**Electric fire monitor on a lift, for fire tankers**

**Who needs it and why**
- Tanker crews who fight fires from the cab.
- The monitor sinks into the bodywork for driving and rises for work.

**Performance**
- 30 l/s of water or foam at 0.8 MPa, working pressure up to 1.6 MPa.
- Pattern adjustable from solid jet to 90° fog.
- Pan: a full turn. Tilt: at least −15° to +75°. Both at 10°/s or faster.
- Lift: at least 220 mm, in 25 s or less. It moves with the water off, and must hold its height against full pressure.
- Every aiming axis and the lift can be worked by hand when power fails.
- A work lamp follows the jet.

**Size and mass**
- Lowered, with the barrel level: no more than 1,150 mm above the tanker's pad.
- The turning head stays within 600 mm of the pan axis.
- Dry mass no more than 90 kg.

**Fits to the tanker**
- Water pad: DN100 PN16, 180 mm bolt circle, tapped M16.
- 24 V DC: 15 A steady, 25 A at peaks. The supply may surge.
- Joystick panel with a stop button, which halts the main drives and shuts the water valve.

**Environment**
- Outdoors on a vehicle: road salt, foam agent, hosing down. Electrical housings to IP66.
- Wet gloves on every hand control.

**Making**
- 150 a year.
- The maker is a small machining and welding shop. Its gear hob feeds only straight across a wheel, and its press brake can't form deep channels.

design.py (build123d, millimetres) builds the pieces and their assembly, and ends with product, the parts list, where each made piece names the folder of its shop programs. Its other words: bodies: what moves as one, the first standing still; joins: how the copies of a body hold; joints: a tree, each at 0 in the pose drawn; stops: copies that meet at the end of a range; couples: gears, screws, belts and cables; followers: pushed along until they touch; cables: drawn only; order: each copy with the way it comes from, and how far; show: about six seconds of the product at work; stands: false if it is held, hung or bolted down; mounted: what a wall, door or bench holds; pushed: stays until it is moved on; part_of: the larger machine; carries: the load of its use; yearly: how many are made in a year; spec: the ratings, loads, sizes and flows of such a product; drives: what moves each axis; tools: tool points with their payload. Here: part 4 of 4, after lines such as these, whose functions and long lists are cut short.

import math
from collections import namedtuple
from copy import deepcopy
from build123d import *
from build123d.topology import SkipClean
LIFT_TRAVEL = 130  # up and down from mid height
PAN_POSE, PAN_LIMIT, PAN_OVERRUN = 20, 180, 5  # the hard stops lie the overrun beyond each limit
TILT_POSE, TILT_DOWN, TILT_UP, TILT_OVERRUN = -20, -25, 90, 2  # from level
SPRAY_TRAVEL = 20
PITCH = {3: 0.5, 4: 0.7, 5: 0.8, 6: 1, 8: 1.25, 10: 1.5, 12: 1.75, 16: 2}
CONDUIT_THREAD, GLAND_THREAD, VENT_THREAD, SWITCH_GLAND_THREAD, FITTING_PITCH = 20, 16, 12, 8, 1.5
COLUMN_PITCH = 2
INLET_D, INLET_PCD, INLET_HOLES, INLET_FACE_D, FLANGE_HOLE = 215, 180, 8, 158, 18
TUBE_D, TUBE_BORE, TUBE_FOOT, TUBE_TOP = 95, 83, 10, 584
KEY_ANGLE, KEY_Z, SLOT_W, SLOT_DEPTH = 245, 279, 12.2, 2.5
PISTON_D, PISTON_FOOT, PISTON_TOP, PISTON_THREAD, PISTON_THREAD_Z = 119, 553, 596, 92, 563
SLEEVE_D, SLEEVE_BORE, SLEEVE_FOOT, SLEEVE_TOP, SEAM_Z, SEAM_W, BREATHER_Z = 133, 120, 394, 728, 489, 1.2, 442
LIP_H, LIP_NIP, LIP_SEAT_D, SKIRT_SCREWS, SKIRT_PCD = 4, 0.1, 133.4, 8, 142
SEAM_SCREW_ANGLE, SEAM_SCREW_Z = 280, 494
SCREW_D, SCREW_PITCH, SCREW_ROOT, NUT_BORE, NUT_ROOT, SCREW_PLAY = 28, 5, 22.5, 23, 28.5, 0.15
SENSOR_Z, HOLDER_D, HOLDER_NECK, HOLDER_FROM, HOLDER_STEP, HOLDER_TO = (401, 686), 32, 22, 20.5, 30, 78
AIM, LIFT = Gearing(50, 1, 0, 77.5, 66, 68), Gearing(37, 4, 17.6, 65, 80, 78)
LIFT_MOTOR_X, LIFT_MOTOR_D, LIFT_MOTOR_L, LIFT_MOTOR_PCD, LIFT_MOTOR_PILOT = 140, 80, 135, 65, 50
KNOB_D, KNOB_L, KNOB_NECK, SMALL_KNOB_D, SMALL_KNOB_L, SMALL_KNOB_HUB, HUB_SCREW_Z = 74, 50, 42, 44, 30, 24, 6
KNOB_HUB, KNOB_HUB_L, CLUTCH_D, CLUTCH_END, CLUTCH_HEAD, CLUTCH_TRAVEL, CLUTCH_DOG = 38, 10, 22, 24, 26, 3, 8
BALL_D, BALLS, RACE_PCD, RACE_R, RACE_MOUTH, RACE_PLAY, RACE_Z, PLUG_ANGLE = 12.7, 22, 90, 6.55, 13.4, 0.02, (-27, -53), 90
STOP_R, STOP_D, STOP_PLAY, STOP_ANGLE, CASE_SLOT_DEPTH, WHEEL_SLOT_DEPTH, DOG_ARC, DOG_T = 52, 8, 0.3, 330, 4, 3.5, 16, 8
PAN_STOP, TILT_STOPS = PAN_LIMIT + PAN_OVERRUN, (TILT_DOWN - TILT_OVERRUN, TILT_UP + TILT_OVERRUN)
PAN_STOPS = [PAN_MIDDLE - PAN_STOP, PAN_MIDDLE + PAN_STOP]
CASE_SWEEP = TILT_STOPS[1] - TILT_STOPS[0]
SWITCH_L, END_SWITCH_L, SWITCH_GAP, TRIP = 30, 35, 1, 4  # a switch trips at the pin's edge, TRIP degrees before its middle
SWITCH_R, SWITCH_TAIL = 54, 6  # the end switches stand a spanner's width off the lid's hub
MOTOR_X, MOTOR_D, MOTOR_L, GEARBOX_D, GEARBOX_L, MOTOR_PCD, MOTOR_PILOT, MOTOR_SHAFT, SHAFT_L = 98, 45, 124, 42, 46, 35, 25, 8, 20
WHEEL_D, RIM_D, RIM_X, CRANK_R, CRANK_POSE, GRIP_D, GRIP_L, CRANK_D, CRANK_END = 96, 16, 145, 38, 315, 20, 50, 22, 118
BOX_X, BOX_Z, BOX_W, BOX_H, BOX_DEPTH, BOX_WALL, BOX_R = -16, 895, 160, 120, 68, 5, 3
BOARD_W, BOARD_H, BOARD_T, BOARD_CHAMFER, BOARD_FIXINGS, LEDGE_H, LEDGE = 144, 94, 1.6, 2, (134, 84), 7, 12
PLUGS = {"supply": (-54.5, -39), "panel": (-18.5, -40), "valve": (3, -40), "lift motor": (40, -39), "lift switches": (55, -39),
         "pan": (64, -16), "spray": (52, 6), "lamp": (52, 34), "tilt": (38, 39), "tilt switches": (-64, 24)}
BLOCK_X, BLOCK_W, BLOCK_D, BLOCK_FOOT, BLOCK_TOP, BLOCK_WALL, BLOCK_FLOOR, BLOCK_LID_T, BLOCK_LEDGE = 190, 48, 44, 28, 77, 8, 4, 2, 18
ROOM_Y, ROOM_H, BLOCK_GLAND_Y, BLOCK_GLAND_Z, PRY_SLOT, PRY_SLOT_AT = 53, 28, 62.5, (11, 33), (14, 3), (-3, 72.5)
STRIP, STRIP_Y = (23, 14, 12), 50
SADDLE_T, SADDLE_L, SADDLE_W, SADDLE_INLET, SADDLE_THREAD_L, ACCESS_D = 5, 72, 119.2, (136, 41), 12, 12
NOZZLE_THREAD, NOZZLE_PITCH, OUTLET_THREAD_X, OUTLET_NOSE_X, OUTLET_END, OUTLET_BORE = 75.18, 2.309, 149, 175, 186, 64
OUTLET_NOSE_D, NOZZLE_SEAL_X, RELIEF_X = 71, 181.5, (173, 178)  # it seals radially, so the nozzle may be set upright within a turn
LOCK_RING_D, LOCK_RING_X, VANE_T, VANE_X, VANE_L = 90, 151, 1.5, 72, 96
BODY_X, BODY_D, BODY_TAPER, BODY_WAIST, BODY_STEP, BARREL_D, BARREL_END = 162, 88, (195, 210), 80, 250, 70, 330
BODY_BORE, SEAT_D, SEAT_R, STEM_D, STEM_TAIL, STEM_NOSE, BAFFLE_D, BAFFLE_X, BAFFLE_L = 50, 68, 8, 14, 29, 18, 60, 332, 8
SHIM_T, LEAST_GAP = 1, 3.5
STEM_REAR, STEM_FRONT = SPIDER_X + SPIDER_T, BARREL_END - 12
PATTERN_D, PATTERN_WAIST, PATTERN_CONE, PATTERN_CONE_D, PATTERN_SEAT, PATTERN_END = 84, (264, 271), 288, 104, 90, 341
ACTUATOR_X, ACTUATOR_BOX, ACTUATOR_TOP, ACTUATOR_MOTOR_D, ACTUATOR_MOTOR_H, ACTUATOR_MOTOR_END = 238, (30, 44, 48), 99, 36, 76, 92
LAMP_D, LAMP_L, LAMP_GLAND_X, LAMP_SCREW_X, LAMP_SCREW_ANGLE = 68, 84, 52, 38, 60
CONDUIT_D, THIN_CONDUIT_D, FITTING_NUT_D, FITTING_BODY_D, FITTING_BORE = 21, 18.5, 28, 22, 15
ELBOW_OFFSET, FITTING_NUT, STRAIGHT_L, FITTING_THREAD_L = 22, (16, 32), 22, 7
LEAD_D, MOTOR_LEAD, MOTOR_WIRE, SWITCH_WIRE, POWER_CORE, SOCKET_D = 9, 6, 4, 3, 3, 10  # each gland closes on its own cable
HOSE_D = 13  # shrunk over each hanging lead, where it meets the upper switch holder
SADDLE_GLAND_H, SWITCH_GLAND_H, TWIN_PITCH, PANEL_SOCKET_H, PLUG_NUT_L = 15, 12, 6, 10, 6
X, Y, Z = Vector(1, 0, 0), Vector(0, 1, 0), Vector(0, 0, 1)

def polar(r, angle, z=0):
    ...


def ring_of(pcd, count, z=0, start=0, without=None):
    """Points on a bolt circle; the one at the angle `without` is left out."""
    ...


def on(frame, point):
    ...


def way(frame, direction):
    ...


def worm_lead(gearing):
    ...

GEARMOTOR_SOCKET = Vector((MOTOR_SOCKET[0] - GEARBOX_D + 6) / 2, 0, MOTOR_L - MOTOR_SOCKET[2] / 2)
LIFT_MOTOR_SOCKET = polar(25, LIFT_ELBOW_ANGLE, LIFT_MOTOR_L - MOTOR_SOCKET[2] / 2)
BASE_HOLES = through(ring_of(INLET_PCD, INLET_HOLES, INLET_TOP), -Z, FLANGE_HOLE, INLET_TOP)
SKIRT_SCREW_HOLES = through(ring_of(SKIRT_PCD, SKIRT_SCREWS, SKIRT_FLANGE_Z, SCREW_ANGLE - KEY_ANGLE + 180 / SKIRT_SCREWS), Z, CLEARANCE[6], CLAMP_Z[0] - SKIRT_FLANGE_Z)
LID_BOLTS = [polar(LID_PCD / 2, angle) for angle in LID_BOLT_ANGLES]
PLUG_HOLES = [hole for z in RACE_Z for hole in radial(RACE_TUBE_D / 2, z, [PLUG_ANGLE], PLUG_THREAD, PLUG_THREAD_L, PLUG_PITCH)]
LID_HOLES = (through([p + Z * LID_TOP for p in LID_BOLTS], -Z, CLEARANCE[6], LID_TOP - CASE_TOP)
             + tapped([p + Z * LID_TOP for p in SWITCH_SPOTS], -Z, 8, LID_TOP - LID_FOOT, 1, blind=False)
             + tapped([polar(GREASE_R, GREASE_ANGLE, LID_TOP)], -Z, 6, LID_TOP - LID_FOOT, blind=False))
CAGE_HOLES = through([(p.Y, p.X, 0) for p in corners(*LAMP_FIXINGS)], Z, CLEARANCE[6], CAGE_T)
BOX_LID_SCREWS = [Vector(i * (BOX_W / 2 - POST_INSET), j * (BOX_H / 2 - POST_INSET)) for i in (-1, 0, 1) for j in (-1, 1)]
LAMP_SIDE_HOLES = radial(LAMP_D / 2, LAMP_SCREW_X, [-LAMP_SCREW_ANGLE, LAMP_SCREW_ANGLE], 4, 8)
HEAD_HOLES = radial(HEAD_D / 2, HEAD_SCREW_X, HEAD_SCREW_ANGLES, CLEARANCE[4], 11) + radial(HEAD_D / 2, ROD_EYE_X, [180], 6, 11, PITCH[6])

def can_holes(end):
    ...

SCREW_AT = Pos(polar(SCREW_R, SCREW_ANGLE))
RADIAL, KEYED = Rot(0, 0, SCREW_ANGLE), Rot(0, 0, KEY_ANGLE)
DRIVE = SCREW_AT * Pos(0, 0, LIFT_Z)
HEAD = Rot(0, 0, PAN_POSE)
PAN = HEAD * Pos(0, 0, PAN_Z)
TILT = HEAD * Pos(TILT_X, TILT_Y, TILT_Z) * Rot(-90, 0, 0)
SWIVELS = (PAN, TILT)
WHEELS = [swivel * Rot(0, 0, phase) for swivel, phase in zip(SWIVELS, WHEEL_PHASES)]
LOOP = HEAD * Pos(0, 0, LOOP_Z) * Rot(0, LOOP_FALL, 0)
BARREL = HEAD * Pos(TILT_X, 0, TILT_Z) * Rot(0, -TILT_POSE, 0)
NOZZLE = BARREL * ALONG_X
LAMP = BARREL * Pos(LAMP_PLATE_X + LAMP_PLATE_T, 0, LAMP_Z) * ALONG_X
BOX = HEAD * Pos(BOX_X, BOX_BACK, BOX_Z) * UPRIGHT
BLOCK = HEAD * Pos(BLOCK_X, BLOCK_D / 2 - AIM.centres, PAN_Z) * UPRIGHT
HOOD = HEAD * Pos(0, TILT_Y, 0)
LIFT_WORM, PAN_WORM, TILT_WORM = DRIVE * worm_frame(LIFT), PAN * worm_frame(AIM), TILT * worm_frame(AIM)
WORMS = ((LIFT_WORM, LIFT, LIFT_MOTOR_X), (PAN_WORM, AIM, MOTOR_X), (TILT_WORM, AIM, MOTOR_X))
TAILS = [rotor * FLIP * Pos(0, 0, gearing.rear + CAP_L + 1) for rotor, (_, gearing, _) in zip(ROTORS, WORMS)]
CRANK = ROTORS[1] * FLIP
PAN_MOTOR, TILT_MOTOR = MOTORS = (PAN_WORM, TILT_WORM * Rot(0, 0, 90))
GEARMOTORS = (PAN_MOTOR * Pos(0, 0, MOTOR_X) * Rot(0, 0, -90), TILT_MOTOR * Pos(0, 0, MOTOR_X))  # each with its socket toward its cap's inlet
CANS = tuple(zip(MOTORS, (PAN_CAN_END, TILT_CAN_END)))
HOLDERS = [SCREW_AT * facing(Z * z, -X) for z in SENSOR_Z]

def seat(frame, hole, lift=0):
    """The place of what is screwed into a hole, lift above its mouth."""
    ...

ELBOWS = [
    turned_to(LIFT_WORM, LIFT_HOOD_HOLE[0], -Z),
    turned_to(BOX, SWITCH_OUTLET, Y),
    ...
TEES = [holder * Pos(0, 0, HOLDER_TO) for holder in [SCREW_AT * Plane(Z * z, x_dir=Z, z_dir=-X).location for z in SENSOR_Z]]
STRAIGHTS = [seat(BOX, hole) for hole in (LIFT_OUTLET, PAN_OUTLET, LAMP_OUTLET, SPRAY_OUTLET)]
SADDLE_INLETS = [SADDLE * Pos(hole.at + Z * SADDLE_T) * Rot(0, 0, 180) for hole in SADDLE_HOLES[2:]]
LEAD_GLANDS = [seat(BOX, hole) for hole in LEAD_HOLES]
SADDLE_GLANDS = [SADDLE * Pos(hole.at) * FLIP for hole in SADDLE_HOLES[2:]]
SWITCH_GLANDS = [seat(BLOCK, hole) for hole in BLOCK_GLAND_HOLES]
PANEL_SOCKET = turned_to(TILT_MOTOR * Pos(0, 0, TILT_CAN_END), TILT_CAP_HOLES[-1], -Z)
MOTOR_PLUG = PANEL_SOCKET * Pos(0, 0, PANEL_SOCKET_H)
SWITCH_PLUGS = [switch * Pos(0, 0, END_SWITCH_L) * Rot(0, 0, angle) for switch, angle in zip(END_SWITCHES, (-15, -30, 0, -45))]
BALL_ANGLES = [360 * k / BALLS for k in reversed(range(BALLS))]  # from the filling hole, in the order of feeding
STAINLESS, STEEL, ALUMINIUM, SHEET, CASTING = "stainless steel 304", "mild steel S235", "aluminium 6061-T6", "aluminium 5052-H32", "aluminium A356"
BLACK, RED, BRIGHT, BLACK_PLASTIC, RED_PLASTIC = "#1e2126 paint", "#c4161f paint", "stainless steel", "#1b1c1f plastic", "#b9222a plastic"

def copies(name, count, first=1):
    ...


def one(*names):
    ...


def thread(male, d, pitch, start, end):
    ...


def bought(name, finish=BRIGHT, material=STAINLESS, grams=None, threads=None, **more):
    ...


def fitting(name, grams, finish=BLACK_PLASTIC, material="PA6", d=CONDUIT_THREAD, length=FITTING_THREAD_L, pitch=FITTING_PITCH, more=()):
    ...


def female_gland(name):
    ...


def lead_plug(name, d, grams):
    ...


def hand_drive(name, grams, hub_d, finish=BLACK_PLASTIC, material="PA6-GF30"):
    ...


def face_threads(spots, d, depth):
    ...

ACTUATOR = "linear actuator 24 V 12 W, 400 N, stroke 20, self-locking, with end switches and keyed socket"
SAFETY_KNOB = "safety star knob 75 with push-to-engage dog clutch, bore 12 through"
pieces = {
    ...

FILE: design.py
    "Coupling": bought("jaw coupling 20 x 24, D-bores 8 and 10", "aluminium", ALUMINIUM, 16),
    "Actuator": bought(ACTUATOR, BLACK, ALUMINIUM, 480, [thread(False, CONDUIT_THREAD, FITTING_PITCH, (ACTUATOR_X, -ACTUATOR_MOTOR_END, ACTUATOR_MOTOR_H),
        (ACTUATOR_X, 10 - ACTUATOR_MOTOR_END, ACTUATOR_MOTOR_H))]),
    "Actuator rod": bought(ACTUATOR, BLACK, STAINLESS, 60),
    "Lamp": bought("LED work lamp 24 V 20 W, IP67, with keyed socket", BLACK, "aluminium A380", 420,
                   [*face_threads([h.at for h in CAGE_HOLES], 6, 11), *[thread(False, 4, PITCH[4], h.at, h.at + h.along * h.depth) for h in LAMP_SIDE_HOLES],
                       thread(False, CONDUIT_THREAD, FITTING_PITCH, (LAMP_D / 2, 0, LAMP_GLAND_X), (LAMP_D / 2 - 10, 0, LAMP_GLAND_X))]),
    "Lift switch": bought("inductive proximity switch M12 x 1, 24 V, with moulded lead 3 m", "chrome", "brass C360", 25, [thread(True, 12, 1, Z * 0, Z * SWITCH_L)]),
    "End switch": bought("inductive proximity switch M8 x 1, 24 V, with M8 socket", "chrome", "brass C360", 12, [thread(True, 8, 1, Z * 0, Z * END_SWITCH_L)]),
    "Switch plug": lead_plug("angled M8 connector, 3 poles, IP67", 8, 6),
    "Terminal strip": bought("spring terminal strip, 4 poles, 1.5 mm2", "light grey plastic", "PA6", 6),
    "Motor plug": lead_plug("angled M12 connector, 8 poles, IP67", 12, 18),
    "Panel socket": fitting("M12 panel connector, 8 poles, M16 x 1.5, IP67, with lead", 20, "nickel", "brass C360", GLAND_THREAD,
                            more=[thread(True, 12, 1, Z * 4, Z * PANEL_SOCKET_H)]),
    "Knob hub": hand_drive(SAFETY_KNOB, 80, KNOB_HUB, "blackened steel", STEEL),
    "Lift knob": bought(SAFETY_KNOB, BLACK_PLASTIC, "PA6-GF30", 110),
    "Tilt knob": hand_drive("five-lobe knob 45, bore 12 through", 35, SMALL_KNOB_HUB),
    "Handwheel": hand_drive("spoked handwheel 100 with handle, bore 12", 170, CRANK_D + 4),
    "Lead gland": fitting("cable gland M16 x 1.5, IP68", 25, "chrome", "brass C360", GLAND_THREAD, 6),
    "Switch gland": fitting("cable gland M8 for 3 mm, IP68", 6, "nickel", "brass C360", SWITCH_GLAND_THREAD, 6, PITCH[SWITCH_GLAND_THREAD]),
    "Saddle gland": female_gland("cable gland with female thread M20 x 1.5, for 6 mm, IP68"),
    "Twin gland": female_gland("cable gland with female thread M20 x 1.5, two-hole seal 2 x 3 mm, IP68"),
    "Box vent": fitting("membrane vent M12 x 1.5, IP68", 3, d=VENT_THREAD),
    "Conduit gland": fitting("straight conduit fitting M20 x 1.5", 12),
    "Saddle elbow": fitting("swivel conduit elbow M20 x 1.5, long thread, nickel-plated brass", 95, "nickel", "brass C360", length=SADDLE_THREAD_L),
    "Conduit elbow": fitting("swivel conduit elbow M20 x 1.5", 22),
    "Conduit tee": fitting("swivel conduit tee M20 x 1.5", 32),
}

# Threads on the axis of turned pieces: (male, diameter, pitch, from, to)
AXIAL_THREADS = {
    "Inner tube": [(True, PISTON_THREAD, COLUMN_PITCH, PISTON_THREAD_Z + 4, TUBE_TOP)],
    "Piston": [(False, PISTON_THREAD, COLUMN_PITCH, PISTON_THREAD_Z + 1, TUBE_TOP - 5)],
    "Grease pipe": [(True, 6, PITCH[6], -9, -2)],
    "Outlet tube": [(True, NOZZLE_THREAD, NOZZLE_PITCH, OUTLET_THREAD_X, OUTLET_NOSE_X)],
    "Lock ring": [(False, NOZZLE_THREAD, NOZZLE_PITCH, LOCK_RING_X, BODY_X)],
    "Nozzle body": [(False, NOZZLE_THREAD, NOZZLE_PITCH, BODY_X, RELIEF_X[0])],
    "Stem": [(True, 10, PITCH[10], STEM_REAR - STEM_TAIL, STEM_REAR - 3), (True, 10, PITCH[10], STEM_FRONT + 3, STEM_FRONT + STEM_NOSE)],
    "Baffle": [(False, 10, PITCH[10], STEM_FRONT + SHIM_T, BAFFLE_X + BAFFLE_L)],
}
for name, threads in AXIAL_THREADS.items():
    pieces[name]["threads"] = [thread(male, d, pitch, Z * z0, Z * z1) for male, d, pitch, z0, z1 in threads]
for name, hole in (("Case lid", LID_HOLES[-1]), *((case, hole) for case in ("Pan case", "Tilt case") for hole in PLUG_HOLES)):
    pieces[name].setdefault("threads", []).append(thread(False, hole.d, hole.pitch, hole.at, hole.at + hole.along * hole.depth))


def worm_statics(k):
    """What stands still round worm k: 1 lift, 2 pan, 3 tilt."""
    return [*copies("Bearing outer", 2, 2 * k - 1), f"Worm cap-{k}", f"Shaft seal-{k}", f"Neck seal-{k}", *copies("Cap screw", 4, 4 * k - 3)]


def worm_rotor(k, *more):
    return [*more, *copies("Bearing inner", 2, 2 * k - 1), f"Bearing shim-{k}", f"Coupling-{k}"]


def wheel_side(k):
    """What turns with spigot k: 1 pan, 2 tilt."""
    return [f"Spigot-{k}", f"Dirt seal-{k}", f"Wheel key-{k}", f"Aim wheel-{k}", f"Snap ring-{k}", STOP_PINS[k - 1]]


def every(**counts):
    return [copy for name, count in counts.items() for copy in copies(name.replace("_", " "), count)]


STOP_PINS, LID_BOLT_COUNT = one("Pan pin", "Tilt pin"), len(LID_BOLTS)

bodies = {
    "base": one("Base flange"),
    "sleeve": [
        *one("Sleeve", "Sleeve crown", "Dip tube", "Guide skirt", "Guide bush", "Wiper", "Guide key", "Breather", "Sleeve screw", "Skirt pin", "Lower lug",
             "Upper lug", "Lift housing", "Housing plate", "Cover tube", "Cover cap", "Lower bracket", "Upper bracket", "Lower bolt", "Lift lantern",
             "Lift motor", "Lift hood", "Hood end", "Flange gasket", "Monitor flange", "Conduit elbow"),
        *every(Skirt_screw=SKIRT_SCREWS, Key_screw=2, Hood_seal=2, Grease_nipple=2, Clamp_half=4, Clamp_screw=4, Clamp_nut=4, Drum_screw=7, Thrust_seat=2, Cover_rib=3, Upper_bolt=2,
               Sensor_holder=2, Lift_switch=2, Switch_ring=2, Lantern_bolt=6, Lift_motor_bolt=4, Tie_rod=4, Tie_nut=4, Flange_stud=4, Flange_washer=8,
               Flange_nut=8, Conduit_tee=2),
        *worm_statics(1), *wheel_side(1)],
    "lift nut": every(Wheel_nut=1, Thrust_race=2),
    "lift worm": worm_rotor(1, *one("Lift worm", "Lift motor shaft", "Knob hub", "Knob screw")),
    "lift knob": one("Lift knob"),
    "head": [
        *one("Pan case", "Tilt case", "Grease pipe", "Long pipe", "Short pipe", "Pan can", "Tilt can", "Pan cap", "Tilt cap", "Panel socket", "Motor plug",
             "Terminal block", "Terminal lid", "Terminal gasket", "Hood saddle", "Tilt hood", "Saddle gland", "Twin gland", "Box plate", "Earth screw", "Box",
             "Terminal strip", "Strip screw", "Box vent", "Board", "Box gasket", "Box lid", "Shelf", "Stay"),
        *every(Ball=4 * BALLS, Ball_plug=4, Plug_screw=4, Case_lid=2, Swivel_seal=2, Grease_seal=2, Case_seal=2, Relief_valve=2, Lid_bolt=2 * LID_BOLT_COUNT, End_switch=4,
               Switch_nut=4, Switch_plug=4, Switch_gland=2, Elbow=3, Motor_adapter=2, Adapter_screw=8, Gearmotor=2, Gearmotor_screw=8, Can_seal=4, Can_screw=8,
               Terminal_screw=2, Saddle_bolt=2, Hood_plug=2, Plate_screw=2, Box_screw=4, Board_screw=4, Box_lid_screw=len(BOX_LID_SCREWS), Shelf_screw=3, Stay_bolt=3,
               Stay_nut=3, Lead_gland=3, Conduit_gland=4, Saddle_elbow=2),
        *copies("Grease nipple", 4, 3), *copies("Conduit elbow", 3, 2), *worm_statics(2), *worm_statics(3)],
    "stop dog": one("Stop dog"),
    "pan worm": worm_rotor(2, *one("Aim worm", "Gearmotor shaft", "Crank shaft", "Handwheel"), *copies("Hub screw", 2)),
    "tilt worm": worm_rotor(3, "Aim worm-2", "Gearmotor shaft-2", "Tilt knob-1", "Hub screw-3"),
    "barrel": [
        *one("Outlet tube", "Lock ring", "Nozzle seal", "Nozzle body", "Spider", "Spider clip", "Stem", "Stem nut", "Flow shim", "Baffle", "Actuator",
             "Lamp plate", "Lamp rib", "Lamp"),
        *every(Vane=2, Barrel_seal=2, Actuator_screw=2, Lamp_cheek=2, Lamp_washer=4, Lamp_screw=4, Lamp_side_screw=2), "Elbow-4",
        *copies("Conduit elbow", 2, 5), *wheel_side(2)],
    "pattern": [*one("Pattern sleeve", "Nozzle head", "Actuator rod", "Rod post", "Rod washer", "Rod screw"), *copies("Head screw", 3)],
}

# Anaerobic compound locks the screws that have no lock nut, and seals the flat machined joints and the screws and fittings that pass through a wall.

# Arc welds, TIG on stainless and aluminium. The foot lugs are welded with the screw's tang between them as their jig.
# Pipes and flange sit in sockets in spigots and lids; a jig clocks each spigot by its key seat, and holds it on a copper chill.
# The loop is welded in two stages: each lid to its own elbow; then, once the lids are milled, the pipes between the elbows and the grease pipe.
WELDS = [
    ("Base flange-1", ["Inner tube-1", *copies("Foot lug", 2)]), ("Sleeve-1", ["Sleeve crown-1"]), ("Clamp half-1", ["Lower lug-1"]),
        ("Clamp half-3", ["Upper lug-1"]),
    ("Cover tube-1", [*one("Housing plate", "Cover cap", "Lower bracket", "Upper bracket"), *every(Cover_rib=3, Sensor_holder=2)]),
    ("Housing plate-1", ["Lower bracket-1", *copies("Cover rib", 3)]), ("Spigot-1", ["Monitor flange-1"]),
    ("Elbow-1", ["Case lid-1", "Long pipe-1"]), ("Elbow-2", ["Long pipe-1", "Short pipe-1"]), ("Elbow-3", ["Short pipe-1", "Case lid-2"]),
    ("Elbow-4", ["Spigot-2", "Outlet tube-1"]), ("Outlet tube-1", ["Lamp plate-1", "Lamp rib-1", *copies("Vane", 2)]), ("Lamp plate-1", ["Lamp rib-1"]),
    ("Tilt hood-1", ["Hood saddle-1"]), ("Pan can-1", ["Terminal block-1"]), ("Case lid-1", ["Grease pipe-1"])]
PRESS_FITS = [
    ("Guide skirt-1", ["Wiper-1"]), ("Wheel nut-1", copies("Thrust race", 2)),
    *[(f"Aim wheel-{k}", [f"Spigot-{k}", pin]) for k, pin in enumerate(STOP_PINS, 1)], *[(f"Worm cap-{k}", [f"Shaft seal-{k}"]) for k in (1, 2, 3)],
    *[(case, [f"Neck seal-{k}"]) for k, case in enumerate(one("Lift housing", "Pan case", "Tilt case"), 1)], ("Tilt hood-1", copies("Hood plug", 2)),
    *[(worm, copies("Bearing inner", 2, 2 * k + 1)) for k, worm in enumerate(("Lift worm-1", "Aim worm-1", "Aim worm-2"))]]


def put(names, direction, travel=40, frame=Location(), **more):
    """A step of the order: names come in from a direction of the frame."""
    return {"put": [names] if isinstance(names, str) else list(names), "from": list(way(frame, direction)), "travel": travel, **more}


def screwed(names, places, travel=30):
    """One step for each of several parts that come in along the z of their own places."""
    return [put(name, Z, travel, place) for name, place in zip(names, places)]


def from_aside(names, frame, spots, direction, travel):
    """One step each for screws or nuts on a circle, which come in from the side and then along the direction."""
    return [{"put": [name], "path": [list(way(frame, direction * travel)), list(way(frame, Vector(p.X, p.Y).normalized() * 90))]} for name,
        p in zip(names, spots)]


def round_corner(name, frame, *moves):
    return {"put": [name], "path": [list(way(frame, move)) for move in moves]}


def group(name, first, steps, direction, travel, frame=Location()):
    """What is built aside on its first piece, and then put in as one."""
    return [{"group": name, "steps": [{"put": [first] if isinstance(first, str) else first}, *steps]}, put("@" + name, direction, travel, frame)]


def worm_steps(k, name):
    """The worm is wound in past its wheel; then come its seal, its bearings, its cap and its coupling."""
    frame, gearing, _ = WORMS[k - 1]
    return [
        put(name, Z, 200, frame, lead=worm_lead(gearing), at=list(frame.position)), put(f"Neck seal-{k}", Z, 75, frame),
        put(f"Bearing shim-{k}", -Z, 60, frame), put([f"Bearing inner-{2 * k - 1}", f"Bearing outer-{2 * k - 1}"], -Z, 60, frame),
        put([f"Bearing inner-{2 * k}", f"Bearing outer-{2 * k}"], Z, 70, frame),
        *group(f"cap {k}", f"Worm cap-{k}", [put(f"Shaft seal-{k}", Z, 20, frame)], -Z, 50, frame),
        put(copies("Cap screw", 4, 4 * k - 3), -Z, 25, frame),
        put(f"Coupling-{k}", Z, 30, frame)]


def swivel_steps(k, case, *dog):
    """Case over spigot, balls through the filling holes, then wheel and worm."""
    frame, steps = SWIVELS[k - 1], []
    for row, hole in enumerate(PLUG_HOLES, 2 * k - 2):
        for name, angle in zip(copies("Ball", BALLS, row * BALLS + 1), BALL_ANGLES):
            steps += [put(name, -hole.along, 25, frame, **({"turn": {"at": list(frame.position), "axis": list(way(frame, Z)),
                "angle": -angle}} if angle else {}))]
        steps += [put(f"{name}-{row + 1}", -hole.along, 20, frame) for name in ("Ball plug", "Plug screw")]
    return [
        put(f"Dirt seal-{k}", Z, 115, frame), put(f"Wheel key-{k}", X, 10, WHEELS[k - 1]), put(case, Z, 115, frame), *steps,
        put(f"Grease nipple-{k + 2}", -X, 15, frame), *dog, *group(f"wheel {k}", f"Aim wheel-{k}", [put(STOP_PINS[k - 1], Z, 25, frame)], Z, 60, frame),
        put(f"Snap ring-{k}", Z, 35, frame), *worm_steps(k + 1, f"Aim worm-{k}")]


def motor_steps(k, name, can, *socket):
    """The gearmotor on its adapter, then the can and its cap."""
    frame, end = CANS[k - 1]
    return [
        *group(f"motor {k}", [f"Gearmotor-{k}", f"Gearmotor shaft-{k}"], [
            put(f"Motor adapter-{k}", -Z, 45, frame), put(copies("Gearmotor screw", 4, 4 * k - 3), -Z, 45, frame), put(f"Can seal-{2 * k - 1}", Z, 140, frame)],
            Z, 40, frame),
        put(copies("Adapter screw", 4, 4 * k - 3), Z, 45, frame), *can,
        *group(f"can cap {k}", f"{name} cap-1", [put(f"Can seal-{2 * k}", -Z, 15, frame), *socket], Z, 50, frame),
        *screwed(copies("Can screw", 4, 4 * k - 3), [seat(frame, h) for h in can_holes(end)], 12)]


def clamp_steps(k, lug):
    return [
        *group(f"clamp {k}", f"Clamp half-{2 * k - 1}", [put(lug, X, 20, RADIAL)], X, 80, RADIAL), put(f"Clamp half-{2 * k}", -X, 80, RADIAL),
        put(copies("Clamp screw", 2, 2 * k - 1), -X, 50, RADIAL), put(copies("Clamp nut", 2, 2 * k - 1), X, 12, RADIAL)]


order = [
    {"put": ["Base flange-1"]}, put("Inner tube-1", Z), put(copies("Foot lug", 2), X, 40, RADIAL),
    *group("skirt", "Guide skirt-1", [put("Guide bush-1", -Z), put("Wiper-1", -Z), put("Grease nipple-1", polar(1, KEY_ANGLE), 15)], Z, 430),
    *group("piston", "Piston-1", [put("Guide ring-1", -Z), put("Piston seal-1", Z), put("Tube seal-1", -Z)], Z, 50),
    *group("sleeve", "Sleeve-1", [put("Sleeve crown-1", Z)], Z, 210),
    put("Dip tube-1", Z, 330), put(one("Guide key", "Breather", "Skirt pin"), X, 20, KEYED), put(copies("Key screw", 2), X, 15, KEYED),
    put("Sleeve screw-1", polar(1, SEAM_SCREW_ANGLE), 10),
    *clamp_steps(1, "Lower lug-1"), *from_aside(copies("Skirt screw", SKIRT_SCREWS), KEYED, [h.at for h in SKIRT_SCREW_HOLES], -Z, 30),
    *clamp_steps(2, "Upper lug-1"),
    *group("lift drive", "Lift housing-1", [
        *group("wheel nut", "Wheel nut-1", [put(one("Thrust race", "Thrust seat"), -Z), put(["Thrust race-2", "Thrust seat-2"], Z)], Z, 70),
        *worm_steps(1, "Lift worm-1"),
        put("Lift screw-1", -Z, 240, lead=SCREW_PITCH, at=list(SCREW_AT.position)), put("Stop collar-1", Z), put("Collar screw-1", Z),
        *group("screw cover", "Housing plate-1", [
            put("Cover tube-1", Z), put("Cover cap-1", Z), put(copies("Sensor holder", 2), -X), put(copies("Cover rib", 3), Z),
            put(one("Lower bracket", "Upper bracket"), -X, 30, RADIAL)], Z, 220),
        put(copies("Drum screw", 7), -Z, 75), put("Grease nipple-2", -Y, 15), put(copies("Lift switch", 2), -X, 70), put(copies("Switch ring", 2), -X, 50),
        put(copies("Conduit tee", 2), -X, 15),
        *group("lift motor", one("Lift motor", "Lift motor shaft"), [
            put("Lift lantern-1", -X), put("Hood seal-1", X, 150), *from_aside(copies("Lift motor bolt", 4), LIFT_WORM, ring_of(2, 4), -Z, 17)], X, 70),
        *from_aside(copies("Lantern bolt", 6), LIFT_WORM, ring_of(2, 6, 0, 30), Z, 17),
        *group("lift hood", "Hood end-1", [put("Hood seal-2", -X, 15), put(copies("Tie rod", 4), -X), put("Lift hood-1", -X, 200),
            put("Conduit elbow-1", Z, 15, ELBOWS[0])], X, 170),
        put(copies("Tie nut", 4), -X, 10), put(one("Knob hub", "Lift knob"), -X), put("Knob screw-1", X, 25, TAILS[0])], X, 120, RADIAL),
    put([*every(Foot_bolt=2, Lower_bolt=1, Upper_bolt=2)], Y, 45, RADIAL), put(copies("Foot nut", 2), -Y, 20, RADIAL),
    *[put(name, p, 35) for kind in ("Flange washer", "Flange nut") for name, p in zip(copies(kind, 4), ring_of(2, 4, 0, PAN_POSE))],
    put(copies("Flange stud", 4), Z, 80), put("Flange gasket-1", Z, 50),
    *group("pan swivel", "Monitor flange-1", [put("Spigot-1", Z), *swivel_steps(1, "Pan case-1", put("Stop dog-1", Z, 60))], Z, 50),
    *from_aside(copies("Flange washer", 4, 5), HEAD, ring_of(2, 4), Z, 24), *from_aside(copies("Flange nut", 4, 5), HEAD, ring_of(2, 4), Z, 21),
    *group("loop", "Case lid-1", [
        put("Elbow-1", Z), put("Grease pipe-1", Z, 15), put("Long pipe-1", Y, 30, HEAD), put("Elbow-2", Y, 30, HEAD), put("Short pipe-1", X, 30, LOOP),
        *group("tilt lid", "Case lid-2", [put("Elbow-3", Y, 30, HEAD)], X, 30, LOOP), put("Swivel seal-1", -Z, 20), put("Swivel seal-2", -Y, 20, HEAD),
        put("Grease seal-1", -Z, 20), put("Grease seal-2", -Y, 20, HEAD), put("Case seal-1", -Z, 20), put("Case seal-2", -Y, 20, HEAD),
        put("Relief valve-2", Y, 8, HEAD)], Z, 30),
    put(copies("Lid bolt", LID_BOLT_COUNT), Z, 25), put(copies("End switch", 2), Z, 25), put(copies("Switch nut", 2), Z, 16), put(copies("Switch plug", 2), Z, 10),
    put("Grease nipple-5", Z, 10), put("Relief valve-1", X, 10, PAN),
    *group("tilt swivel", "Elbow-4", [
        put("Spigot-2", Y, 30, HEAD), put("Outlet tube-1", X, 30, BARREL), put("Vane-1", X, 120, BARREL), put("Vane-2", X, 120, BARREL),
        put("Lamp plate-1", -Z, 30, BARREL), put("Lamp rib-1", -Z, 30, BARREL), *swivel_steps(2, "Tilt case-1"), put("Grease nipple-6", X, 10, TILT),
        put("Tilt knob-1", -X, 25, HEAD), put("Hub screw-3", X, 15, TAILS[2]), put(copies("Lamp cheek", 2), -Z, 90, BARREL),
        *group("lamp", "Lamp-1", [put("Conduit elbow-6", -Z, 12, BARREL), *screwed(copies("Lamp side screw", 2), [seat(LAMP, h) for h in LAMP_SIDE_HOLES], 10)],
               -Z, 90, BARREL),
        put(copies("Lamp washer", 4), -X, 10, BARREL), put(copies("Lamp screw", 4), -X, 20, BARREL)], -Y, 25, HEAD),
    put(copies("Lid bolt", LID_BOLT_COUNT, LID_BOLT_COUNT + 1), Y, 25, HEAD),
    put(copies("End switch", 2, 3), Y, 25, HEAD), put(copies("Switch nut", 2, 3), Y, 16, HEAD), put(copies("Switch plug", 2, 3), Y, 10, HEAD),
    *motor_steps(1, "Pan", group("pan can", "Pan can-1", [put("Terminal block-1", Z)], X, 150, HEAD)),
    *motor_steps(2, "Tilt", [put("Tilt can-1", X, 150, HEAD)], put("Panel socket-1", Z, 10)), put("Motor plug-1", Z, 10), put("Conduit elbow-4", X, 12, HEAD),
    put("Crank shaft-1", -X, 30, HEAD), put("Handwheel-1", -X, 30, HEAD),
    *[put(name, X, 15, hub) for name, hub in zip(copies("Hub screw", 2), (TAILS[1], CRANK))],
    *group("tilt hood", "Tilt hood-1", [
        put("Hood saddle-1", -Z, 70), put(copies("Saddle elbow", 2), -Z, 70),
        *[round_corner(name, HEAD, Z * 7.5, X * -40) for name in one("Saddle gland", "Twin gland")]], Z, 100),
    put(copies("Saddle bolt", 2), Z, 80), put(copies("Hood plug", 2), Z, 10),
    put("Terminal strip-1", Z, 45, BLOCK), put("Strip screw-1", Z, 50, BLOCK), put("Terminal gasket-1", Z, 10, BLOCK),
    put("Terminal lid-1", Z, 10, BLOCK), put(copies("Terminal screw", 2), Z, 10, BLOCK),
    put("Box plate-1", Z, 20, BOX), put([*copies("Plate screw", 2), "Earth screw-1"], Z, 20, BOX),
    *group("box", "Box-1", [
        *screwed(copies("Conduit elbow", 2, 2), ELBOWS[1:3], 15), *screwed(copies("Conduit gland", 4), STRAIGHTS, 15),
        put([*copies("Lead gland", 3), "Box vent-1"], -Z, 15)], Z, 30, BOX),
    put(copies("Box screw", 4), Z, 75, BOX), put("Board-1", Z, 70, BOX), put(copies("Board screw", 4), Z, 65, BOX),
    put("Box gasket-1", Z, 10, BOX), put("Box lid-1", Z, 10, BOX), put(copies("Box lid screw", len(BOX_LID_SCREWS)), Z, 15, BOX),
    *group("stay", "Shelf-1", [put("Stay-1", Z), put(copies("Stay bolt", 3), -Z, 15), put(copies("Stay nut", 3), Z, 10)], Z, 30),
    put(copies("Shelf screw", 3), Z, 10), put(copies("Switch gland", 2), -X, 8, HEAD),
    put("Lock ring-1", X, 40, BARREL),
    *group("nozzle", "Nozzle body-1", [
        *group("stem", "Spider-1", [put("Stem-1", X, 35, BARREL), put("Stem nut-1", -X, 20, BARREL)], -X, 190, BARREL),
        put("Spider clip-1", -X, 35, BARREL), put("Nozzle seal-1", -X, 30, BARREL), put("Barrel seal-1", X, 65, BARREL), put("Barrel seal-2", X, 50, BARREL),
        put("Pattern sleeve-1", X, 95, BARREL),
        put("Flow shim-1", X, 25, BARREL), put("Baffle-1", X, 25, BARREL), put("Nozzle head-1", X, 60, BARREL),
            *screwed(copies("Head screw", 3), [seat(NOZZLE, h) for h in HEAD_HOLES], 16)], X, 30, BARREL),
    put("Rod post-1", Z, 10, BARREL), put(one("Actuator", "Actuator rod"), Z, 30, BARREL), put("Rod washer-1", Z, 10, BARREL),
    put([*copies("Actuator screw", 2), "Rod screw-1"], Z, 32, BARREL),
    put("Conduit elbow-5", -Y, 12, BARREL),
    put(copies("Deck stud", INLET_HOLES), Z, 80),
    *from_aside(copies("Deck washer", INLET_HOLES), Location(), [h.at for h in BASE_HOLES], Z, 40),
    *from_aside(copies("Deck nut", INLET_HOLES), Location(), [h.at for h in BASE_HOLES], Z, 40),
]


def joint(name, kind, parent, frame, axis, moves=None, **more):
    return {"name": name, "type": kind, "on": parent, "moves": moves or name, "at": list(frame.position), "axis": list(way(frame, axis)), **more}


def at(body, frame, point, direction=None):
    """A station of a cable: its body, its place and, if that is fixed, its heading."""
    return body, on(frame, point), direction and way(frame, direction)


def via(body, frame, *points):
    return [at(body, frame, p) for p in points]


def back(stations):
    return [(body, p, heading and -heading) for body, p, heading in reversed(stations)]


def cable(d, finish, *stations):
    """Where a station has no heading, the cable heads from the one before it to the one after."""
    stations = [s for s, before in zip(stations, (None, *stations)) if not before or (s[1] - before[1]).length > 1]
    points = [p for _, p, _ in stations]
    ways = [given or (points[min(k + 1, len(points) - 1)] - points[max(k - 1, 0)]).normalized() for k, (_, _, given) in enumerate(stations)]
    return {"d": d, "finish": finish, "through": [[body, list(p), list(w)] for (body, p, _), w in zip(stations, ways)]}


def out_of(body, place, side=0, length=STRAIGHT_L):
    """Stations from a fitting's thread out to its mouth; side is the branch of an elbow or tee."""
    if not side:
        return [at(body, place, Z * -FITTING_THREAD_L, Z), at(body, place, Z * length, Z)]
    return [at(body, place, Z * -FITTING_THREAD_L, Z), at(body, place, Z * (ELBOW_OFFSET - WIRE_BEND), Z),
            *[at(body, place, (side * x, 0, ELBOW_OFFSET), X * side) for x in (WIRE_BEND, FITTING_NUT[1])]]


def conduit(start, between, end):
    """The stations of a wire through two fittings and the conduit between them, and those of the conduit alone."""
    return Run([*start, *between, *back(end)], [start[-1], *between, back(end)[0]])


def plug(name, *on_the_way):
    """From a plug on the board up into the box."""
    return [at("head", BOX, (*PLUGS[name], PLUG_TOP), Z), *via("head", BOX, *on_the_way)]


def lead(name, place, finish, *hanging):
    """Cores from a plug to a gland, and in their sheath from there down to the truck; a hose covers the part that moves with the head."""
    gland = out_of("head", place, length=24)
    sheath = cable(LEAD_D, finish, *gland, *via("head", WORLD, *hanging[:2]), *via("base", WORLD, *hanging[2:]))
    hose = {**sheath, "d": HOSE_D, "finish": WIRE, "through": sheath["through"][1:4]}
    return cable(MOTOR_WIRE, WIRE, *plug(name), gland[0]), sheath, hose


def switch_lead(k, *on_the_way):
    return [at("head", SWITCH_PLUGS[k], Vector(2.5, 0, 1) * 8, X), *via("head", HEAD, *on_the_way)]


def through_saddle(k, y=0):
    """From an elbow's thread out through its gland."""
    return [at("head", SADDLE_GLANDS[k], (0, y, z), Z) for z in (SADDLE_THREAD_L - SADDLE_T, SADDLE_GLAND_H)]


Run = namedtuple("Run", "wire tube")
WIRE_BEND, PLUG_TOP = 14, BOX_WALL + LEDGE_H + BOARD_T + 12
WIRE, WORLD = "black rubber", Location()
LIFT_ELBOW, ARCH_ELBOW, LOOP_ELBOW, PAN_CAP_ELBOW, ACTUATOR_ELBOW, LAMP_ELBOW = ELBOWS
DOWN_COLUMN = conduit(out_of("head", STRAIGHTS[0]), via("sleeve", WORLD, (90, -30, 592), (76, 45, 482), (10, 110, 405), (-86, 90, 403), (-150, 65, 458),
    (-208, 38, 560), (-221, 25, 650),
                                                        (-201, 16, 712), (-184, -2, 748), (-193, -30, 764), (-211, -50, 748)), out_of("sleeve", TEES[1], 1))
BETWEEN_TEES = conduit(out_of("sleeve", TEES[1], -1), via("sleeve", WORLD, (-220, -55, 560)), out_of("sleeve", TEES[0], 1))
UNDER_DRIVE = conduit(out_of("sleeve", TEES[0], -1), via("sleeve", WORLD, (-213, -66, 312), (-171, -82, 277), (-96, -102, 261), (0, -124, 260),
    (91, -142, 266)), out_of("sleeve", LIFT_ELBOW, 1))
ARCH = conduit(out_of("head", ARCH_ELBOW, 1), via("head", HEAD, (-113, -140, 992), (-88, -110, 1014), (-56, -66, 1031), (-16, 0, 1048), (8, 70, 1062),
    (14, 130, 1063), (28, 175, 1063), (64, 192, 1067)), out_of("head", SADDLE_INLETS[1], 1))
ACROSS_LID = conduit(out_of("head", LOOP_ELBOW, 1), via("head", HEAD, (50, -236, 903), (6, -232, 901), (-19, -219, 921), (-17, -207, 956), (-3, -164, 979),
    (22, -100, 992), (62, 4, 1026), (76, 72, 1058)),
                     out_of("head", SADDLE_INLETS[0], 1))
TO_PAN_CAP = conduit(out_of("head", STRAIGHTS[1]), via("head", HEAD, (130, -162, 856), (180, -130, 855), (220, -106, 851), (254, -96, 850)),
    out_of("head", PAN_CAP_ELBOW, 1))
TO_ACTUATOR = conduit(out_of("head", STRAIGHTS[3]), [*via("head", HEAD, (122, -140, 893), (160, -156, 878)),
    *via("barrel", HEAD, (200, -196, 865), (243, -220, 863), (295, -205, 876), (352, -146, 888))],
                      out_of("barrel", ACTUATOR_ELBOW, 1))
TO_LAMP = conduit(out_of("head", STRAIGHTS[2]), [*via("head", HEAD, (107, -128, 939), (116, -98, 954), (117, -62, 957), (113, -33, 943), (114, -14, 910),
    (137, -25, 858)), *via("barrel", HEAD, (174, -45, 802), (195, -22, 762), (225, -6, 756))],
                  out_of("barrel", LAMP_ELBOW, 1))
PAST_UPPER_TEE = [*DOWN_COLUMN.wire[:-3], *BETWEEN_TEES.wire[3:]]
SWITCH_TAILS = [at("sleeve", holder, Z * (HOLDER_FROM + SWITCH_L + SWITCH_TAIL), -Z) for holder in HOLDERS]
TERMINALS = [at("head", BLOCK, (x, STRIP_Y + 3, BLOCK_FLOOR + STRIP[2]), -Z) for x in (5, -4)] + [at("head", BLOCK, (5, STRIP_Y + STRIP[1] / 2, BLOCK_GLAND_Z[0]), -Y)]

# Supply: 24 V from the truck by the supply lead, 2 x 4 mm2, on J1 (30 A): 12 A with all at work, 20 A at the peaks. Behind a 58 V surge diode, Q5 cuts the
#   truck off while it is above 32.8 V, so that the rails' own diodes take only what the motors give back. Four rails have a fuse each.
# Lift rail, F1 15 A, and aim rail, F2 10 A: each through a 16 A relay, K1 and K2, whose coils the panel's stop button feeds. The controller closes them
#   once the rails are precharged, reads both rails and the button, and wants a reset after a stop. The button also disables the lift, pan and tilt bridges directly.
# Control rail, F3 3 A: panel and switches; and 5 V 0.5 A from converter U1 for the controller U2, the RS-485 line U3 and the encoders. Each plug's feed has
#   a resettable fuse of its own: F5 to F9, 200 mA, for panel and switches; F10 and F11, 50 mA, for the encoders; F12, 1.5 A, for the valve.
# Lift motor, 5.5 A, ramped and held to 11 A: bridge U7; on J4 (15 A), by two cores of 2.5 mm2.
#   Lift switches: inputs on J5, by their own moulded leads. Both in the black conduit down the column and the red ones beyond its tees.
# Pan motor, 2.1 A, held to 3.5 A: bridge U4. With its encoder and the pan switches on J6, in the low red conduit; the switches' leads end on the strip in the terminal block.
# Tilt motor, 2.1 A, held to 3.5 A: bridge U5. With its encoder on J7, in the red loop across the lid. Tilt end switches: J8, in the red arch.
# Spray actuator, 0.5 A: bridge U6, on J9. Lamp, 0.8 A: on a rail of its own, F4 2 A, with switch Q1, on J10. Each in a black conduit.
# Water valve, 1 A, shut without current: switch Q2 on the aim rail, so that a stop shuts the water too. With the tanker's pressure switch, which bars
#   the lift, on J3, by the third lead. Joystick panel and its stop button: J2, by the white lead.
# No brakes: the lift screw, the aiming worms and the actuator hold by themselves.
# The pan pin passes each switch once between the hard stops, 118.5 degrees either side of the range's middle; the encoder counts on from these marks to the limits.
cables = [
    *lead("supply", LEAD_GLANDS[0], WIRE, (12, -195, 715), (48, -205, 638), (161, -215, 475), (255, -225, 352)),
    *lead("panel", LEAD_GLANDS[1], "white plastic", (40, -185, 712), (69, -200, 636), (154, -228, 492), (234, -242, 363)),
    *lead("valve", LEAD_GLANDS[2], WIRE, (76, -165, 708), (109, -180, 627), (183, -190, 468), (264, -200, 337)),
    *[cable(THIN_CONDUIT_D, BLACK_PLASTIC, *run.tube) for run in (DOWN_COLUMN, TO_ACTUATOR, TO_LAMP)],
    *[cable(THIN_CONDUIT_D, RED_PLASTIC, *run.tube) for run in (BETWEEN_TEES, UNDER_DRIVE)],
    *[cable(CONDUIT_D, RED_PLASTIC, *run.tube) for run in (ARCH, ACROSS_LID, TO_PAN_CAP)],
    *[cable(POWER_CORE, WIRE, *plug("lift motor"), *PAST_UPPER_TEE[:-3], *UNDER_DRIVE.wire[3:],
            at("sleeve", LIFT_WORM * Pos(0, y, LIFT_MOTOR_X), LIFT_MOTOR_SOCKET - Z * 4, -Z)) for y in (-2, 2)],
    cable(SWITCH_WIRE, WIRE, *plug("lift switches"), *DOWN_COLUMN.wire, SWITCH_TAILS[1]),
    cable(SWITCH_WIRE, WIRE, *plug("lift switches"), *PAST_UPPER_TEE, SWITCH_TAILS[0]),
    cable(MOTOR_WIRE, WIRE, *plug("pan"), *TO_PAN_CAP.wire, at("head", GEARMOTORS[0], GEARMOTOR_SOCKET - Z * 4, -Z)),
    cable(SWITCH_WIRE, WIRE, *plug("pan"), *TO_PAN_CAP.wire, at("head", PAN_MOTOR, (-21, 2, MOTOR_X + MOTOR_L - 3), -Z),
          at("head", PAN_MOTOR, (-MOTOR_D / 2 - 4, 0, BLOCK_X + 14), -Z), at("head", BLOCK, (0, ROOM_Y - ROOM_H / 2, BLOCK_D / 2), Y), TERMINALS[0]),
    *[cable(SWITCH_WIRE, WIRE, *switch_lead(k, *spots), *back(out_of("head", gland, length=SWITCH_GLAND_H)), at("head", gland, Z * -12, -Z), TERMINALS[k + 1])
      for k, gland, spots in ((0, SWITCH_GLANDS[1], ((60, -70, 971), (115, -86, 974))), (1, SWITCH_GLANDS[0], ((85, -10, 970), (104, -48, 975), (128, -65, 972))))],
    cable(MOTOR_WIRE, WIRE, *plug("tilt"), *ACROSS_LID.wire, through_saddle(0)[0]),
    cable(MOTOR_LEAD, WIRE, *through_saddle(0), *via("head", HOOD, (153, -35, 1126), (210, -14, 1122)), at("head", MOTOR_PLUG, Vector(2.5, 0, 1) * 12, -X)),
    cable(MOTOR_WIRE, WIRE, at("head", PANEL_SOCKET, Z * -FITTING_THREAD_L, -Z), at("head", GEARMOTORS[1], GEARMOTOR_SOCKET + X * 3, X)),
    *[cable(SWITCH_WIRE, WIRE, *plug("tilt switches"), *ARCH.wire, *through_saddle(1, y), *via("head", HOOD, (150, 37 + y, 1124), (192, 36 + y, 1115), (214, 40 + y, 1078), spot),
            *back(switch_lead(k))) for k, y, spot in ((2, TWIN_PITCH / 2, (200, 52, 1040)), (3, -TWIN_PITCH / 2, (222, 52, 1010)))],
    cable(MOTOR_WIRE, WIRE, *plug("spray"), *TO_ACTUATOR.wire, at("barrel", ACTUATOR_ELBOW, Z * -16, -Z)),
    cable(MOTOR_WIRE, WIRE, *plug("lamp"), *TO_LAMP.wire, at("barrel", LAMP_ELBOW, Z * -16, -Z)),
]

product = {
    "name": "Electric fire monitor on a screw lift",
    "yearly": 150,
    "pieces": pieces,
    "bodies": bodies,
    "joins": [[a, b, kind] for kind, pairs in (("weld", WELDS), ("press", PRESS_FITS)) for a, others in pairs for b in others],
    "joints": [
        joint("lift", "slide", "base", Pos(0, 0, SLEEVE_FOOT), Z, "sleeve", range=[-LIFT_TRAVEL, LIFT_TRAVEL]),
        joint("lift nut", "hinge", "sleeve", DRIVE, Z),
        joint("lift worm", "hinge", "sleeve", LIFT_WORM, Z),
        joint("lift knob", "turn-slide", "lift worm", TAILS[0], Z, range=[-CLUTCH_TRAVEL, 0], holds_by="hand"),
        joint("pan", "hinge", "sleeve", PAN, Z, "head", range=PAN_STOPS),
        joint("stop dog", "hinge", "head", PAN, Z, range=[(DOG_ARC - CASE_SWEEP) / 2, (CASE_SWEEP - DOG_ARC) / 2]),
        joint("pan worm", "hinge", "head", PAN_WORM, Z),
        joint("tilt", "hinge", "head", TILT, -Z, "barrel", range=[angle - TILT_POSE for angle in TILT_STOPS]),
        joint("tilt worm", "hinge", "head", TILT_WORM, Z),
        joint("spray", "slide", "barrel", NOZZLE * Pos(0, 0, PATTERN_CONE), Z, "pattern", range=[0, SPRAY_TRAVEL]),
    ],
    "stops": [
        {"joint": "lift", "at": -LIFT_TRAVEL, "between": one("Sleeve crown", "Piston")},
        {"joint": "lift", "at": LIFT_TRAVEL, "between": one("Guide skirt", "Piston")},
        *[{"joint": "pan", "at": angle, "between": one("Stop dog", "Pan case")} for angle in PAN_STOPS],
        *[{"joint": "tilt", "at": angle - TILT_POSE, "between": one("Tilt pin", "Tilt case")} for angle in TILT_STOPS],
        {"joint": "spray", "at": 0, "between": one("Pattern sleeve", "Nozzle body")},
    ],
    "followers": [{"joint": "stop dog", "between": one("Stop dog", "Aim wheel"), "pushed": True}],
    "couples": [
        {"follows": "lift nut", "drive": "lift", "ratio": 360 / SCREW_PITCH, "between": one("Wheel nut", "Lift screw")},
        {"follows": "lift worm", "drive": "lift nut", "ratio": -LIFT.teeth / LIFT.starts, "between": one("Lift worm", "Wheel nut")},
        {"follows": "pan worm", "drive": "pan", "ratio": AIM.teeth / AIM.starts, "between": ["Aim worm-1", "Aim wheel-1"]},
        {"follows": "tilt worm", "drive": "tilt", "ratio": AIM.teeth / AIM.starts, "between": ["Aim worm-2", "Aim wheel-2"]},
    ],
    # The lift moves only while the pressure switch finds the water off; under pressure the screw's thread holds it. Its switches stop it 5 short of each stop.
    # Lift: 0.64 N m x 9.25 x 0.7 on a 5 mm lead at 30%, and twice that at the current limit. Pan and tilt: 1.8 N m x 50 x 0.4, at 102 rpm.
    "drives": [
        {"joint": "lift", "by": one("Lift motor", "Lift motor shaft"), "rated": 1550, "peak": 3100, "speed": 13.5},
        {"joint": "pan", "by": ["Gearmotor-1", "Gearmotor shaft-1"], "rated": 36, "peak": 60, "speed": 12.2},
        {"joint": "tilt", "by": ["Gearmotor-2", "Gearmotor shaft-2"], "rated": 36, "peak": 60, "speed": 12.2},
        {"joint": "spray", "by": one("Actuator", "Actuator rod"), "rated": 400, "peak": 500, "speed": 5},
    ],
    "tools": [{"on": "Nozzle body-1", "at": list(on(NOZZLE, Z * BARREL_END)), "payload_kg": 1}],  # the water that stands in the barrel
    "carries": [{"on": ["Nozzle body-1"], "newtons": 2400, "way": list(way(BARREL, -X))}],  # the jet's reaction at 16 bar
    "cables": cables,
    "order": order,
    "show": [
        {"move": {"lift": LIFT_TRAVEL}, "seconds": 1.2},
        {"move": {"tilt": 65, "pan": -70}, "seconds": 1.3},
        {"light": True, "move": {"spray": SPRAY_TRAVEL}, "seconds": 0.6},
        {"move": {"pan": 110, "tilt": 45}, "seconds": 1.6},
        {"move": {"pan": 0, "tilt": 0, "spray": 0}, "seconds": 1},
        {"move": {"lift": -LIFT_TRAVEL}, "seconds": 1.3},
    ],
    "stands": False,
    "mounted": ["Base flange-1", *copies("Deck stud", INLET_HOLES)],
    "part_of": "fire tanker",
    "spec": {
        "grams": 70600,
        "volts": 24, "watts": 290, "ip": 66,
        "mates": [["Base flange-1", "PCD 180"]],
        "loads": [{"in": name, "bar": 16} for name in one("Inner tube", "Dip tube", "Long pipe", "Outlet tube", "Nozzle body")],
        "flows": [{"of": "water", "bar": 8, "in": [0, 0, 5], "out": list(on(NOZZLE, (BAFFLE_D / 2, 0, BARREL_END - 1))), "bore": LEAST_GAP}],
    },
}
